Subject: Spring divider, 150 mm size

Hello,

We supply hand tools to fitters, sheet-metal shops and training workshops. We want to add a spring divider for marking out: scribing circles and arcs on metal, stepping off equal lengths, and carrying a distance from a steel rule to the work. We expect to sell 20,000 a year.

It should be the 150 mm size, which the trade measures from pivot to point. The user must be able to set any distance from 2 to 90 mm, to within 0.1 mm of a rule's tick, with thumb and finger. There should be no lost motion when the setting is reversed. Once set, it must stay set without a second locking step while the tool is twirled by its handle between thumb and forefinger.

Users press down on the handle with up to 20 N. They also run the adjustment hard against both ends of its range. Allow for the full strength of the fingers there, about 0.35 N m if it is something that turns. The points must scribe steel of up to 250 HB and reach the bottom of a 60-degree centre-punch mark. Count on 20,000 full openings and closings in the tool's life.

Shut, the divider has to lie in a tool-chest compartment 220 mm long, 100 mm wide and 25 mm deep. It should weigh no more than 110 g, because it is held in the fingertips.

It will live in ordinary workshops at 5 to 40 °C, among oily hands, filings and occasional damp. Users will wipe and oil it. Any threads should be ISO metric.

Please send us a design that we can take to production.

Regards

---

## What the fingers and the work ask

Four loads size the tool:

- **Scribing:** 20 N on the handle, so 10 N at each point.
- **Setting:** the adjuster works against the return spring only.
- **Jamming shut:** 0.35 N m on the adjuster with the points touching.
- **Jamming open:** the same torque against the outer stop, which also tries to unscrew whatever forms that stop.

Setting to 0.1 mm rules out a joint pushed by hand. No lost motion means that something must load every joint in one direction over the whole range.

## How the legs open, and what holds them

| Question | Option | Result |
|---|---|---|
| Spring | Legs and spring bent from one 3 mm strip | The ring must turn 41° over about 77 mm. Strain is 1.5 × 0.72 / 77 = 1.4%, far past yield. Rejected. |
| | Separate bow, rigid legs | The bow spreads only 3 mm. Chosen. |
| Pivot | Lapped legs on a rivet | Flat legs put the points 3 mm out of plane, and the pin needs running play. Rejected. |
| | Legs side by side, rocking on a spool | One plane; the bow squeezes out the play. Chosen. |
| Setting | Arc and clamp screw | Needs a locking step, and tightening can shift it. Rejected. |
| | Screw and nut across the legs | Fine, and holds by friction. Chosen. |
| Screw position | 25 mm below the pivot | 4.2 mm at the points per turn; 0.1 mm is only 9° of nut. Rejected. |
| | 75 mm below | 90 mm of opening takes 64 turns and fills 98 of the 100 mm compartment. Rejected. |
| | 44 mm below | About 2.5 mm per turn. Chosen. |

## A bow that squeezes, so the points spread

The bow's ends sit in notches above the pivot. Their inward squeeze presses both legs onto the spool, draws the tops together and drives the points apart.

The strip is 13 x 1.2 mm, with an outer radius of 14.5 mm. Its stiffness is EI divided by the sum of (height above the notches)² along the strip: 206,000 × 1.87 / 24,300 = 16 N/mm. Each side is formed 4° tighter than it sits, which gives 2 mm of preload with the legs at 20° a side. Closing adds 2.9 mm. The squeeze therefore runs from about 30 N wide open to 79 N shut.

The notches' height above the pivot falls from 6.0 to 2.4 mm as the tool shuts, which offsets the rising force. Shut, the points push apart with 79 × 2.4 / 150 = 1.3 N; the peak, near mid-range, is about 1.7 N.

Shut, the crown sees 79 × 26 = 2,050 N mm. That is 660 MPa in the full strip and 870 MPa beside the 3.2 mm stem hole. For a given stretch, stress grows with thickness, so a thicker strip would buy force at the cost of life.

Each end has a recess 3.1 mm wide and 2.5 mm deep that straddles the 3 mm leg, so the bow can't slide off sideways.

## Legs and spool

The legs are 3 mm thick and about 9.6 mm wide at the screw. At 4 mm thick they would add 18 g and break the 110 g limit. Each seat wraps 117° of the spool's waist. At full opening its lower lip still reaches 54° below the centre, so the spool can't drop out.

The waist is 6.97 mm in 7 mm seats. The groove is 3.015 mm wide, and its flanges keep the legs in plane.

## A screw that is always in tension

The bow pushes the right leg outward against guide post, collar and nut. The screw carries that force back to the anchor post in the left leg. Both posts swivel, so the screw isn't bent as the legs turn.

M4 x 0.7 has a lead angle of 3.6°, against a friction angle of about 8.5° at a coefficient of 0.15. The bow can't turn the nut.

The collar gives the nut a flat face to turn on, where the post's side is round. It also helps to hold the 14.6 mm wheel about 10 mm clear of the leg's edge, for the fingers.

Jammed shut, thread and bearing face have an effective lever of about 0.85 mm: 350 / 0.85 = 410 N. The M4 thread, with 8.8 mm² of stress area, sees 47 MPa in tension, plus bending if the posts tip. The pull acts 4.7 mm in front of the legs: 410 × 4.7 = 1,930 N mm, which on the thread's core alone would be about 630 MPa, past soft C10C. With the points touching, each point takes 410 × 43.5 / 150 = 119 N. The blade's worst section, about 20 mm above the point, sees 119 × 20 / 6.7 = 355 MPa, which hardened steel carries easily.

## Making 20,000 a year

| Piece | Material | Process, and what it asks of the shape |
|---|---|---|
| Leg (2) | C45 | Blanked from 3.2 mm strip, hardened to 52 HRC, ground, blackened, oiled, sorted by thickness. Rounded corners; the post hole is drilled, because only 2.4 mm remains beside it. |
| Spool | C45 | Turned, hardened to 50 HRC, groove ground, polished, oiled, sorted by groove width. No plating in the fit. |
| Bow | Spring steel | Blanked, curled, drilled, hardened, blackened, oiled. One thickness; no plating, which could embrittle it. |
| Stem | C10C | Cold headed, knurl and thread rolled, nickel plated. |
| Posts (2) | C10C | Cold headed, cross drilled, nickel plated, riveted at assembly. Hollow tails. |
| Screw | C10C | Cut from wire, plain band upset, threads rolled, nickel plated. |
| Collar, adjusting nut, end ball | 11SMnPb30 | Turned from bar, nickel plated. |
| Stem nut | Bought | ISO 4032 M3. |

## Putting it together around a sprung bow

1. Take two legs and a spool of matching size. Rivet a post into each leg, free to swivel.
2. Screw the screw tight into the anchor post with locking compound.
3. Lay the spool in the left seat, and bring the right leg up with its guide post over the screw.
4. Add the collar, and run the nut to the screw's very end. The legs then stand wider than in use and the horns closer together.
5. Clamp the stem to the loose bow with its nut and locking compound.
6. Spring the bow over the horns into the notches.
7. Run the nut in and fit the end ball with locking compound.

## Check against the brief

| Target | Verdict |
|---|---|
| 150 mm pivot to point | Met: 150 mm |
| 2 to 90 mm | Met: 0.1 to 106 mm |
| Set to 0.1 mm | Met by geometry: 0.1 mm is at least 14° of nut, 1.8 mm at its rim. If the points shift sideways in opposite directions, 0.5 mm of side play adds 0.06 mm at 2 mm, which leaves 0.04 mm, or about 6° of nut, for the setting |
| No lost motion | Met: the bow preloads the joints over the whole range, by at least 1.2 N at each point |
| Stays set, no lock | Nut: met, by friction. Flexing of the legs under 20 N: to be worked out at 90 mm and tested. Inward pushes on a point: not shown, as about 0.6 N can move it; the bow must push harder, then be tested |
| 20 N on the handle | Legs: met, 10 N at a point against 119 N when jammed. Bow: not shown, as 10 × 10.5 N mm adds 5% at its hole |
| 0.35 N m at both ends | Shut: met on stress in the legs; not shown in the screw, which the posts can bend as they tip, until the share that their heads carry is worked out; to be tested there, at the posts' thin riveted tails, at the spool's flanges, which take the twist from a screw 6.2 mm in front of the legs' middle, and where the collar bears on the soft guide post's round side, along only about 2.5 mm of line. Open: to be tested; the compound must hold 0.35 N m at the anchor and 0.16 N m at the ball |
| Scribes 250 HB | Met on hardness, 52 HRC; edge life to be tested |
| 60° punch mark | Met: the point is about 25° both ways, and at 90 mm its inner edge leans 26° from upright, inside the mark's 30° |
| 20,000 cycles | Not shown: the bow must change at its hole (below), then be tested |
| 220 x 100 x 25 mm, shut | Met: about 199 x 83 x 20 mm |
| 110 g | Met: legs 55, bow 10, the rest 30, so about 95 g |
| Workshop damp, filings | To be tested; the black parts and the spool rely on oil |
| 5 to 40 °C | Met: 90 mm of steel grows 90 × 35 × 0.000012 = 0.04 mm |
| ISO metric threads | Met: M4 and M3 |

Weak spots, all open; the buyer has yet to be asked about the last two:

- **Hole in the bow.** The local peak at its edge is estimated at 1,490 MPa, about yield. The crown must be made wider than the sides, and its fatigue life worked out for a named steel. The cycle test must then watch this spot.
- **Side play.** The groove is at most 0.015 mm wider than the legs. Over about 9 mm of contact, that lets a point move 0.25 mm each way out of plane. It shows most at the smallest settings: √(2² + 0.5²) − 2 = 0.06 mm of error at 2 mm. With 0.03 mm in the groove it would be 0.24 mm. The close fit means sorting legs and spools by size, and dirt will drag sooner.
- **Light opening force.** At 1.3 N, dirt in the pivot will be felt. With 20 N on the handle and the points 2 mm apart, only about 0.6 N is left: (79 × 2.4 − 10 × 10.5 + 10 × 1) / 150. A stronger inward push on a point moves it until let go. A wider bow would add force without stress.
- **Stem rock.** Play in the bow's recesses lets the stem lean by an estimated 3° each way.
- **Long travel.** The full range takes 43 turns. Squeezing the legs unloads the nut, so that it can be spun.

design.py (build123d, millimetres) builds the pieces and their assembly, and ends with product, the parts list, where each made piece names the folder of its shop programs. Its other words: bodies: what moves as one, the first standing still; joins: how the copies of a body hold; joints: a tree, each at 0 in the pose drawn; holds_by: the pair that keeps a setting, or hand, or load; lifted: off the floor for this move; stops: copies that meet at the end of a range; loops: pins that close a linkage; couples: gears, screws, belts and cables; springs: their two ends; order: each copy with the way it comes from, and how far; show: about six seconds of the product at work; stands: false if it is held, hung or bolted down; set: formed after fitting; along: threaded on before the wire is fixed; yearly: how many are made in a year; spec: the ratings, loads, sizes and flows of such a product.

FILE: design.py
from math import cos, radians, sin, sqrt, tan

from build123d import *


EDGE = 0.3  # broken edges
KNURL_DEPTH = 0.25

# Leg, drawn shut: x outward from the tool's middle, y up from the fulcrum
LENGTH = 150
SPREAD = 20  # each leg's angle as the tool stands
LEG_T = 3  # ground on both faces
BLANK_END = -LENGTH - 2  # blunt until the point is ground
BLADE = [(0.3, -70, 0), (0, BLANK_END, 0.6), (1.6, BLANK_END, 0.6), (10.1, -65, 1600)]  # x, y, corner radius
HORN = [(12.6, 10.4, 5), (10.3, 12.9, 1)]
NOTCH_R = 0.8  # cradles both edges of the bow's end
NOTCH_LOW, NOTCH_HIGH = -6, 40  # its flanks, degrees above x
SHOULDER_L, OVERHANG_L = 4, 5.8  # their lengths
SEAT_D, SEAT_LIPS = 7, (42, -75)  # the spool's seat and its ends, degrees above x
TOE = [(0.9, -4.5, 0.7), (2.2, -5.4, 1.5)]  # reaches under the spool, between its flanges
POST_AT = (5.5, -43.5)
POST_HOLE = 4
POINT = (0.05, -LENGTH)
POINT_EDGES = (99, 74)  # where the front and rear facets meet, degrees from x
POINT_BEVEL = 45

# Spool
FLANGE_D, FLANGE_T = 10.8, 1.5
WAIST_D, GROOVE_W = SEAT_D - 0.03, LEG_T + 0.015  # hardened and ground; sorted by size to match the legs

# Bow
BOW_W, BOW_T = 13, 1.2
BOW_R, BOW_ARC = 14.5, 150  # outer radius and angle of each side
BOW_UP = 18  # centres of the arcs, above the fulcrum
BOW_TIP, BOW_CORNER = 3.2, 0.75  # straight ends
BOW_FREE = 4  # each side is formed so many degrees tighter than it sits, for preload
CROWN = 4.5  # the round crown has a flat to seat the stem and its nut
BOW_HOLE = 3.2
RECESS_W, RECESS_L = LEG_T + 0.1, 2.5  # each end straddles its leg, so that the bow can't slide off sideways

# Stem, ISO metric M3
GRIP_D, GRIP_L = 5, 17
GRIP_TEETH, GRIP_LEAD = 12, 26  # diamond knurl
NECK_D, NECK_L = 4.2, 3
TAIL_D, TAIL_PITCH, TAIL_L = 3, 0.5, 8.5
TAIL_RUNOUT = 1.5 * TAIL_PITCH  # lies inside the bow's hole
HEX_AF, HEX_H = 5.5, 2.4  # ISO 4032 M3

# Posts
POST_D = 8
POST_H, SCREW_OFF = 7.8, 4.7  # height and cross hole, raised so that the loose collar clears the leg by 0.5
SHANK_D, SHANK_L = POST_HOLE - 0.1, LEG_T + 0.1  # swivels in the leg
RIVET_D, RIVET_H = 5.6, 0.8  # rolled over against a depth stop, which leaves the end play
RIVET_BORE, RIVET_STOCK = 2.2, 2  # the tail is hollow, so that riveting doesn't swell the shank

# Screw, ISO metric M4
THREAD, PITCH = 4, 0.7
SCREW_L, PLAIN_L = 71, 5.5
ROOT_L = POST_D - 0.5  # a stud end, screwed tight into the anchor post
BORE = 4.2  # in guide post and collar

# Collar, adjusting nut and end ball
COLLAR_D, COLLAR_L = 8.4, 6
WHEEL_D, WHEEL_L, WHEEL_TEETH = 14.6, 4, 48
HUB_R, HUB_L = COLLAR_D / 2, 8
HUB = [(HUB_R, 0, 0.8), (HUB_R, 2.6, 3), (3.1, 5.4, 3.5), (HUB_R, HUB_L, 0)]  # r, z, corner radius
BALL_D, BALL_FLAT, BALL_NECK = 8.8, 3.6, 5
BALL_THREAD, BALL_HOLE = 5.6, 6.7  # depths of tap and drill
BALL_GRIP = 4.5  # length of screw in the ball


def polar(start, length, angle):
    return start[0] + length * cos(radians(angle)), start[1] + length * sin(radians(angle))


def swung(point, angle):
    """A point turned about the fulcrum."""
    return polar(polar((0, 0), point[0], angle), point[1], angle + 90)


# The floor of each recess in the bow rocks in the round root of a notch
BOW_MID = BOW_R - BOW_T / 2
BOW_HEEL = polar((CROWN / 2, BOW_UP), BOW_MID, 90 - BOW_ARC)  # where the arc ends
NOTCH_X, NOTCH_UP = polar(BOW_HEEL, BOW_TIP - RECESS_L - sqrt(NOTCH_R**2 - BOW_T**2 / 4), -BOW_ARC)
NOTCH_ROOT = polar(swung((NOTCH_X, NOTCH_UP), -SPREAD), -NOTCH_R / sin(radians(NOTCH_HIGH - NOTCH_LOW) / 2),
                   (NOTCH_HIGH + NOTCH_LOW) / 2)
NOTCH = [(*polar(NOTCH_ROOT, SHOULDER_L, NOTCH_LOW), 0.8), (*NOTCH_ROOT, NOTCH_R),
         (*polar(NOTCH_ROOT, OVERHANG_L, NOTCH_HIGH), 2)]

SPOOL_L = GROOVE_W + 2 * FLANGE_T
NUT_L = HUB_L + WHEEL_L
TAP_DRILL = THREAD - PITCH
BALL_MID = sqrt(BALL_D**2 - BALL_NECK**2) / 2
BALL_L = BALL_MID + sqrt(BALL_D**2 - BALL_FLAT**2) / 2

UP = (Align.CENTER, Align.CENTER, Align.MIN)
DOWN = (Align.CENTER, Align.CENTER, Align.MAX)


def rounded(corners):
    """A polygon with a radius of its own at each corner."""
    with BuildSketch(mode=Mode.PRIVATE) as outline:
        Polygon(*[corner[:2] for corner in corners], align=None)
        for x, y, radius in corners:
            if radius:
                fillet(outline.vertices().sort_by_distance((x, y, 0))[0], radius)
    return outline.sketch


def make_leg():
    lips = [(*polar((0, 0), SEAT_D / 2, angle), 0) for angle in SEAT_LIPS]
    with BuildPart() as leg:
        extrude(rounded(BLADE + NOTCH + HORN + lips + TOE), amount=LEG_T / 2, both=True)
        fillet(leg.faces().filter_by(Plane.XY).edges(), EDGE)
        Hole(SEAT_D / 2)  # seat for the spool
        with Locations(POST_AT):
            Hole(POST_HOLE / 2)
        # four ground facets make the point
        for inward in (POINT_EDGES[0] - 90, POINT_EDGES[1] + 90):
            for side in (1, -1):
                normal = (*polar((0, 0), sin(radians(POINT_BEVEL)), inward), side * cos(radians(POINT_BEVEL)))
                split(bisect_by=Plane(POINT, z_dir=normal), keep=Keep.TOP)
    return leg.part


def make_spool():
    with BuildPart() as spool:
        Cylinder(FLANGE_D / 2, SPOOL_L)
        chamfer(spool.edges().filter_by(GeomType.CIRCLE), EDGE)
        with BuildSketch():
            Circle(FLANGE_D)
            Circle(WAIST_D / 2, mode=Mode.SUBTRACT)
        extrude(amount=GROOVE_W / 2, both=True, mode=Mode.SUBTRACT)
    return spool.part


def make_bow():
    """The origin is the fulcrum."""
    with BuildPart() as bow:
        with BuildSketch(Plane.XZ):
            with BuildLine():
                Line((0, BOW_UP + BOW_MID), (CROWN / 2, BOW_UP + BOW_MID))
                CenterArc((CROWN / 2, BOW_UP), BOW_MID, 90, -BOW_ARC)
            trace(line_width=BOW_T)
        extrude(amount=BOW_W / 2, both=True)
        with BuildSketch(Location((BOW_HEEL[0], 0, BOW_HEEL[1]), (0, BOW_ARC, 0))) as tip:
            Rectangle(BOW_TIP, BOW_W, align=(Align.MIN, Align.CENTER))
            fillet(tip.vertices().group_by(Axis.X)[-1], BOW_CORNER)
            with Locations((BOW_TIP, 0)):
                Rectangle(2 * RECESS_L, RECESS_W, mode=Mode.SUBTRACT)
        extrude(amount=BOW_T / 2, both=True)
        mirror(about=Plane.YZ)
        fillet(bow.edges().filter_by(lambda edge: edge.length > BOW_R), EDGE)  # the strip's long edges
        Hole(BOW_HOLE / 2)
    return bow.part


def make_stem():
    """The shoulder lies on z = 0."""
    with BuildSketch() as teeth:
        Polygon(*[polar((0, 0), GRIP_D / 2 + KNURL_DEPTH * (-1)**i, i * 180 / GRIP_TEETH)
                  for i in range(2 * GRIP_TEETH)], align=None)
    with BuildPart() as stem:
        with Locations((0, 0, NECK_L)):
            Cylinder(GRIP_D / 2, GRIP_L, align=UP)
        chamfer(stem.edges().filter_by(GeomType.CIRCLE), EDGE)
        for hand in (360, -360):
            ridges = Solid.extrude_linear_with_rotation(teeth.face(), (0, 0, 0), (0, 0, GRIP_L), hand * GRIP_L / GRIP_LEAD)
            add(Pos(0, 0, NECK_L) * ridges, mode=Mode.INTERSECT)
        Cylinder(NECK_D / 2, NECK_L, align=UP)
        Cylinder(TAIL_D / 2, TAIL_L, align=DOWN)
        chamfer(stem.edges().sort_by(Axis.Z)[0], EDGE)
    return stem.part


def make_stem_nut():
    with BuildPart() as nut:
        Cylinder(HEX_AF / 2 + 0.5, HEX_H, align=UP)
        chamfer(nut.edges().filter_by(GeomType.CIRCLE), 0.45)
        with BuildSketch():
            RegularPolygon(HEX_AF / 2, 6, major_radius=False, rotation=30)
        extrude(amount=HEX_H, mode=Mode.INTERSECT)
        Hole(TAIL_D / 2)
    return nut.part


def make_post(bore, riveted):
    """The head stands on z = 0; the cross hole runs along x."""
    with BuildPart() as post:
        Cylinder(POST_D / 2, POST_H, align=UP)
        chamfer(post.edges().filter_by(GeomType.CIRCLE), EDGE)
        Cylinder(SHANK_D / 2, SHANK_L if riveted else SHANK_L + RIVET_STOCK, align=DOWN)
        if riveted:
            with Locations((0, 0, -SHANK_L)):
                Cylinder(RIVET_D / 2, RIVET_H, align=DOWN)
            fillet(post.edges().sort_by(Axis.Z)[0], RIVET_H / 2)
        with Locations((0, 0, -SHANK_L)):
            Cylinder(RIVET_BORE / 2, RIVET_STOCK, align=DOWN, mode=Mode.SUBTRACT)
        with Locations(Plane.YZ * Pos(0, SCREW_OFF)):
            Hole(bore / 2)
    return post.part


def make_anchor_post(riveted=True):
    return make_post(THREAD, riveted)


def make_guide_post(riveted=True):
    return make_post(BORE, riveted)


def make_screw():
    """The end in the anchor post lies on z = 0."""
    with BuildPart() as screw:
        Cylinder(THREAD / 2, SCREW_L, align=UP)
        chamfer(screw.edges().filter_by(GeomType.CIRCLE), 0.5)
    return screw.part


def make_collar():
    with BuildPart() as collar:
        Cylinder(COLLAR_D / 2, COLLAR_L, align=UP)
        chamfer(collar.edges().filter_by(GeomType.CIRCLE), EDGE)
        Hole(BORE / 2)
    return collar.part


def make_adjusting_nut():
    with BuildPart() as nut:
        with Locations((0, 0, HUB_L)):
            Cylinder(WHEEL_D / 2, WHEEL_L, align=UP)
        chamfer(nut.edges().filter_by(GeomType.CIRCLE), EDGE)
        with BuildSketch(Plane.XY.offset(HUB_L)):  # straight knurl
            with PolarLocations(WHEEL_D / 2, WHEEL_TEETH):
                RegularPolygon(KNURL_DEPTH, 4)
        extrude(amount=WHEEL_L, mode=Mode.SUBTRACT)
        with BuildSketch(Plane.XZ):
            add(rounded([(0, 0, 0), *HUB, (0, HUB_L, 0)]))
        revolve(axis=Axis.Z)
        Hole(THREAD / 2)
    return nut.part


def make_end_ball():
    with BuildPart() as ball:
        with Locations((0, 0, BALL_MID)):
            Sphere(BALL_D / 2)
        Cylinder(BALL_D, BALL_L, align=UP, mode=Mode.INTERSECT)
        Hole(THREAD / 2, BALL_THREAD)
        Hole(TAP_DRILL / 2, BALL_HOLE)
    return ball.part


# Places as the tool stands on its points
POINT_X, POINT_UP = swung(POINT, SPREAD)
POST_X, POST_UP = swung(POST_AT, SPREAD)
FULCRUM_Z = -POINT_UP
NOTCH_Z, CROWN_Z = FULCRUM_Z + NOTCH_UP, FULCRUM_Z + BOW_UP + BOW_R
SCREW_X, SCREW_Y, SCREW_Z = -POST_X + POST_D / 2 - ROOT_L, -LEG_T / 2 - SCREW_OFF, FULCRUM_Z + POST_UP
COLLAR_X = POST_X + POST_D / 2
NUT_X = COLLAR_X + COLLAR_L
BALL_X = SCREW_X + SCREW_L - BALL_GRIP

if __name__ == "__main__":
    leg = make_leg()
    facing, along = Rot(90, 0, 0), Rot(0, 90, 0)
    right = Pos(0, 0, FULCRUM_Z) * Rot(0, -SPREAD, 0) * facing
    assembly = Compound(children=[
        Rot(0, 0, 180) * right * leg,  # Leg-1
        right * leg,  # Leg-2
        Pos(0, 0, FULCRUM_Z) * facing * make_spool(),  # Spool-1
        Pos(0, 0, FULCRUM_Z) * make_bow(),  # Bow-1
        Pos(0, 0, CROWN_Z) * make_stem(),  # Stem-1
        Pos(0, 0, CROWN_Z - BOW_T - HEX_H) * make_stem_nut(),  # Stem nut-1
        Pos(-POST_X, -LEG_T / 2, SCREW_Z) * facing * make_anchor_post(),  # Anchor post-1
        Pos(POST_X, -LEG_T / 2, SCREW_Z) * facing * make_guide_post(),  # Guide post-1
        Pos(SCREW_X, SCREW_Y, SCREW_Z) * along * make_screw(),  # Screw-1
        Pos(COLLAR_X, SCREW_Y, SCREW_Z) * along * make_collar(),  # Collar-1
        Pos(NUT_X, SCREW_Y, SCREW_Z) * along * make_adjusting_nut(),  # Adjusting nut-1
        Pos(BALL_X, SCREW_Y, SCREW_Z) * along * make_end_ball(),  # End ball-1
    ])

SHUT = 2 * (POST_X - POST_AT[0])  # the screw's travel through the guide post until the points meet
WIDE = NUT_X + NUT_L - BALL_X  # and the other way, until the ball meets the nut: the points are then 106 apart
LEAD = -PITCH / 360  # its travel for a degree of the nut
FULCRUM = [0, 0, FULCRUM_Z]
STRETCH = swung((NOTCH_X, NOTCH_UP), -SPREAD)[0] - NOTCH_X  # of each side of the bow, as the tool shuts
ROCKER = [-NOTCH_X - STRETCH / 2, 0, NOTCH_Z - STRETCH / 2 / tan(radians(SPREAD / 2))]
X, Y, Z, FRONT = [1, 0, 0], [0, 1, 0], [0, 0, 1], [0, -1, 0]
TURNING, HEADING, HARDENING = "free-cutting steel 11SMnPb30", "cold-heading steel C10C", "steel C45"


def thread(male, start, end, d=THREAD, pitch=PITCH):
    return {"male": male, "d": d, "pitch": pitch, "from": start, "to": end}


product = {
    "name": "Spring bow divider, 150 mm",
    "yearly": 20000,
    "pieces": {
        "Leg": {"folder": "leg", "material": HARDENING, "finish": "blackened steel"},
        "Spool": {"folder": "spool", "material": HARDENING, "finish": "polished steel"},
        "Bow": {"folder": "bow", "material": "spring steel", "finish": "blackened steel"},
        "Stem": {"folder": "stem", "material": HEADING, "finish": "nickel",
                 "threads": [thread(True, [0, 0, -TAIL_RUNOUT], [0, 0, -TAIL_L], TAIL_D, TAIL_PITCH)]},
        "Stem nut": {"bought": "ISO4032 M3", "finish": "nickel"},
        "Anchor post": {"folder": "anchor_post", "material": HEADING, "finish": "nickel", "set": True,
                        "threads": [thread(False, [-POST_D / 2, 0, SCREW_OFF], [POST_D / 2, 0, SCREW_OFF])]},
        "Guide post": {"folder": "guide_post", "material": HEADING, "finish": "nickel", "set": True},
        "Screw": {"folder": "screw", "material": HEADING, "finish": "nickel",
                  "threads": [thread(True, [0, 0, 0], [0, 0, ROOT_L]),
                              thread(True, [0, 0, ROOT_L + PLAIN_L], [0, 0, SCREW_L])]},
        "Collar": {"folder": "collar", "material": TURNING, "finish": "nickel"},
        "Adjusting nut": {"folder": "adjusting_nut", "material": TURNING, "finish": "nickel",
                          "threads": [thread(False, [0, 0, 0], [0, 0, NUT_L])]},
        "End ball": {"folder": "end_ball", "material": TURNING, "finish": "nickel",
                     "threads": [thread(False, [0, 0, 0], [0, 0, BALL_THREAD])]},
    },
    "bodies": {
        "head": ["Bow-1", "Stem-1", "Stem nut-1"],
        "left leg": ["Leg-1"],
        "spool": ["Spool-1"],
        "right leg": ["Leg-2"],
        "guide": ["Guide post-1", "Collar-1"],  # the collar is loose on the screw, and pressed against the post
        "screw": ["Anchor post-1", "Screw-1", "End ball-1"],
        "nut": ["Adjusting nut-1"],
    },
    "joins": [
        ["Screw-1", "Anchor post-1", "glue"],  # thread-locking compound
        ["End ball-1", "Screw-1", "glue"],  # thread-locking compound
        ["Stem nut-1", "Stem-1", "glue"],  # thread-locking compound
    ],
    "joints": [
        # no pin: the leg rocks on the bow's end while the bow spreads, which comes to a turn about ROCKER
        {"name": "bow", "type": "hinge", "on": "head", "moves": "left leg", "at": ROCKER, "axis": Y},
        {"name": "spool", "type": "hinge", "on": "left leg", "moves": "spool", "at": FULCRUM, "axis": Y},
        # each leg rocks on the spool's waist, not on the other leg
        {"name": "fulcrum", "type": "hinge", "on": "left leg", "moves": "right leg", "at": FULCRUM, "axis": Y},
        {"name": "guide", "type": "hinge", "on": "right leg", "moves": "guide", "at": [POST_X, 0, SCREW_Z], "axis": Y},
        {"name": "feed", "type": "slide", "on": "guide", "moves": "screw", "at": [POST_X, SCREW_Y, SCREW_Z], "axis": X,
         "range": [WIDE, SHUT], "lifted": True},
        # the nut runs on the screw's thread and bears on the collar; the bow's load on both holds it by friction
        {"name": "adjust", "type": "hinge", "on": "guide", "moves": "nut", "at": [NUT_X, SCREW_Y, SCREW_Z], "axis": X,
         "range": [SHUT / LEAD, WIDE / LEAD], "lifted": True, "holds_by": ["Adjusting nut-1", "Collar-1"]},
    ],
    "loops": [
        {"between": ["screw", "left leg"], "at": [-POST_X, 0, SCREW_Z], "axis": Y},
        # no slot: the bow's right end stays in its notch and springs outward with it
        {"between": ["head", "right leg"], "type": "slot", "at": [NOTCH_X, 0, NOTCH_Z], "axis": Y, "along": X},
    ],
    "couples": [{"follows": "feed", "drive": "adjust", "ratio": LEAD, "between": ["Screw-1", "Adjusting nut-1"]}],
    "stops": [
        {"joint": "feed", "at": SHUT, "between": ["Leg-1", "Leg-2"]},
        {"joint": "feed", "at": WIDE, "between": ["Adjusting nut-1", "End ball-1"]},
    ],
    "springs": [{"copy": "Bow-1", "from": ["left leg", [-NOTCH_X, 0, NOTCH_Z]], "to": ["right leg", [NOTCH_X, 0, NOTCH_Z]]}],
    "order": [
        {"put": ["Leg-1"]},
        {"put": ["Anchor post-1"], "from": FRONT, "travel": 10},
        {"put": ["Screw-1"], "from": X, "travel": 12},
        {"put": ["Spool-1"], "from": X, "travel": 15},
        {"group": "right", "steps": [{"put": ["Leg-2"]}, {"put": ["Guide post-1"], "from": FRONT, "travel": 10}]},
        {"put": ["@right"], "from": X, "travel": 40},
        {"put": ["Collar-1"], "from": X, "travel": 28},
        {"put": ["Adjusting nut-1"], "from": X, "travel": 22},
        {"group": "head", "steps": [{"put": ["Bow-1"]}, {"put": ["Stem-1"], "from": Z, "travel": 12},
                                    {"put": ["Stem nut-1"], "from": [0, 0, -1], "travel": 30}]},
        # the legs lie in a fixture, with the nut at the screw's very end; the bow is sprung over the horns into the notches
        {"put": ["@head"], "from": Z, "travel": 15},
        {"put": ["End ball-1"], "from": X, "travel": 8},
    ],
    "show": [{"move": {"adjust": SHUT / LEAD}, "seconds": 3}, {"move": {"adjust": 0}, "seconds": 3}],
    "stands": False,
    "spec": {
        "size": [None, None, 195], "grams": 95,
        "work": [{"drive": "adjust", "by": "finger", "out": "fulcrum", "travel": 2 * SPREAD}],
        "loads": [{"joint": "adjust", "newton_metres": 0.35},  # the fingers' full torque, against a stop
                  {"on": "Leg-1", "newtons": 10, "way": Z, "at": [-POINT_X, 0, 0]},
                  {"on": "Leg-2", "newtons": 10, "way": Z, "at": [POINT_X, 0, 0]}],
    },
}
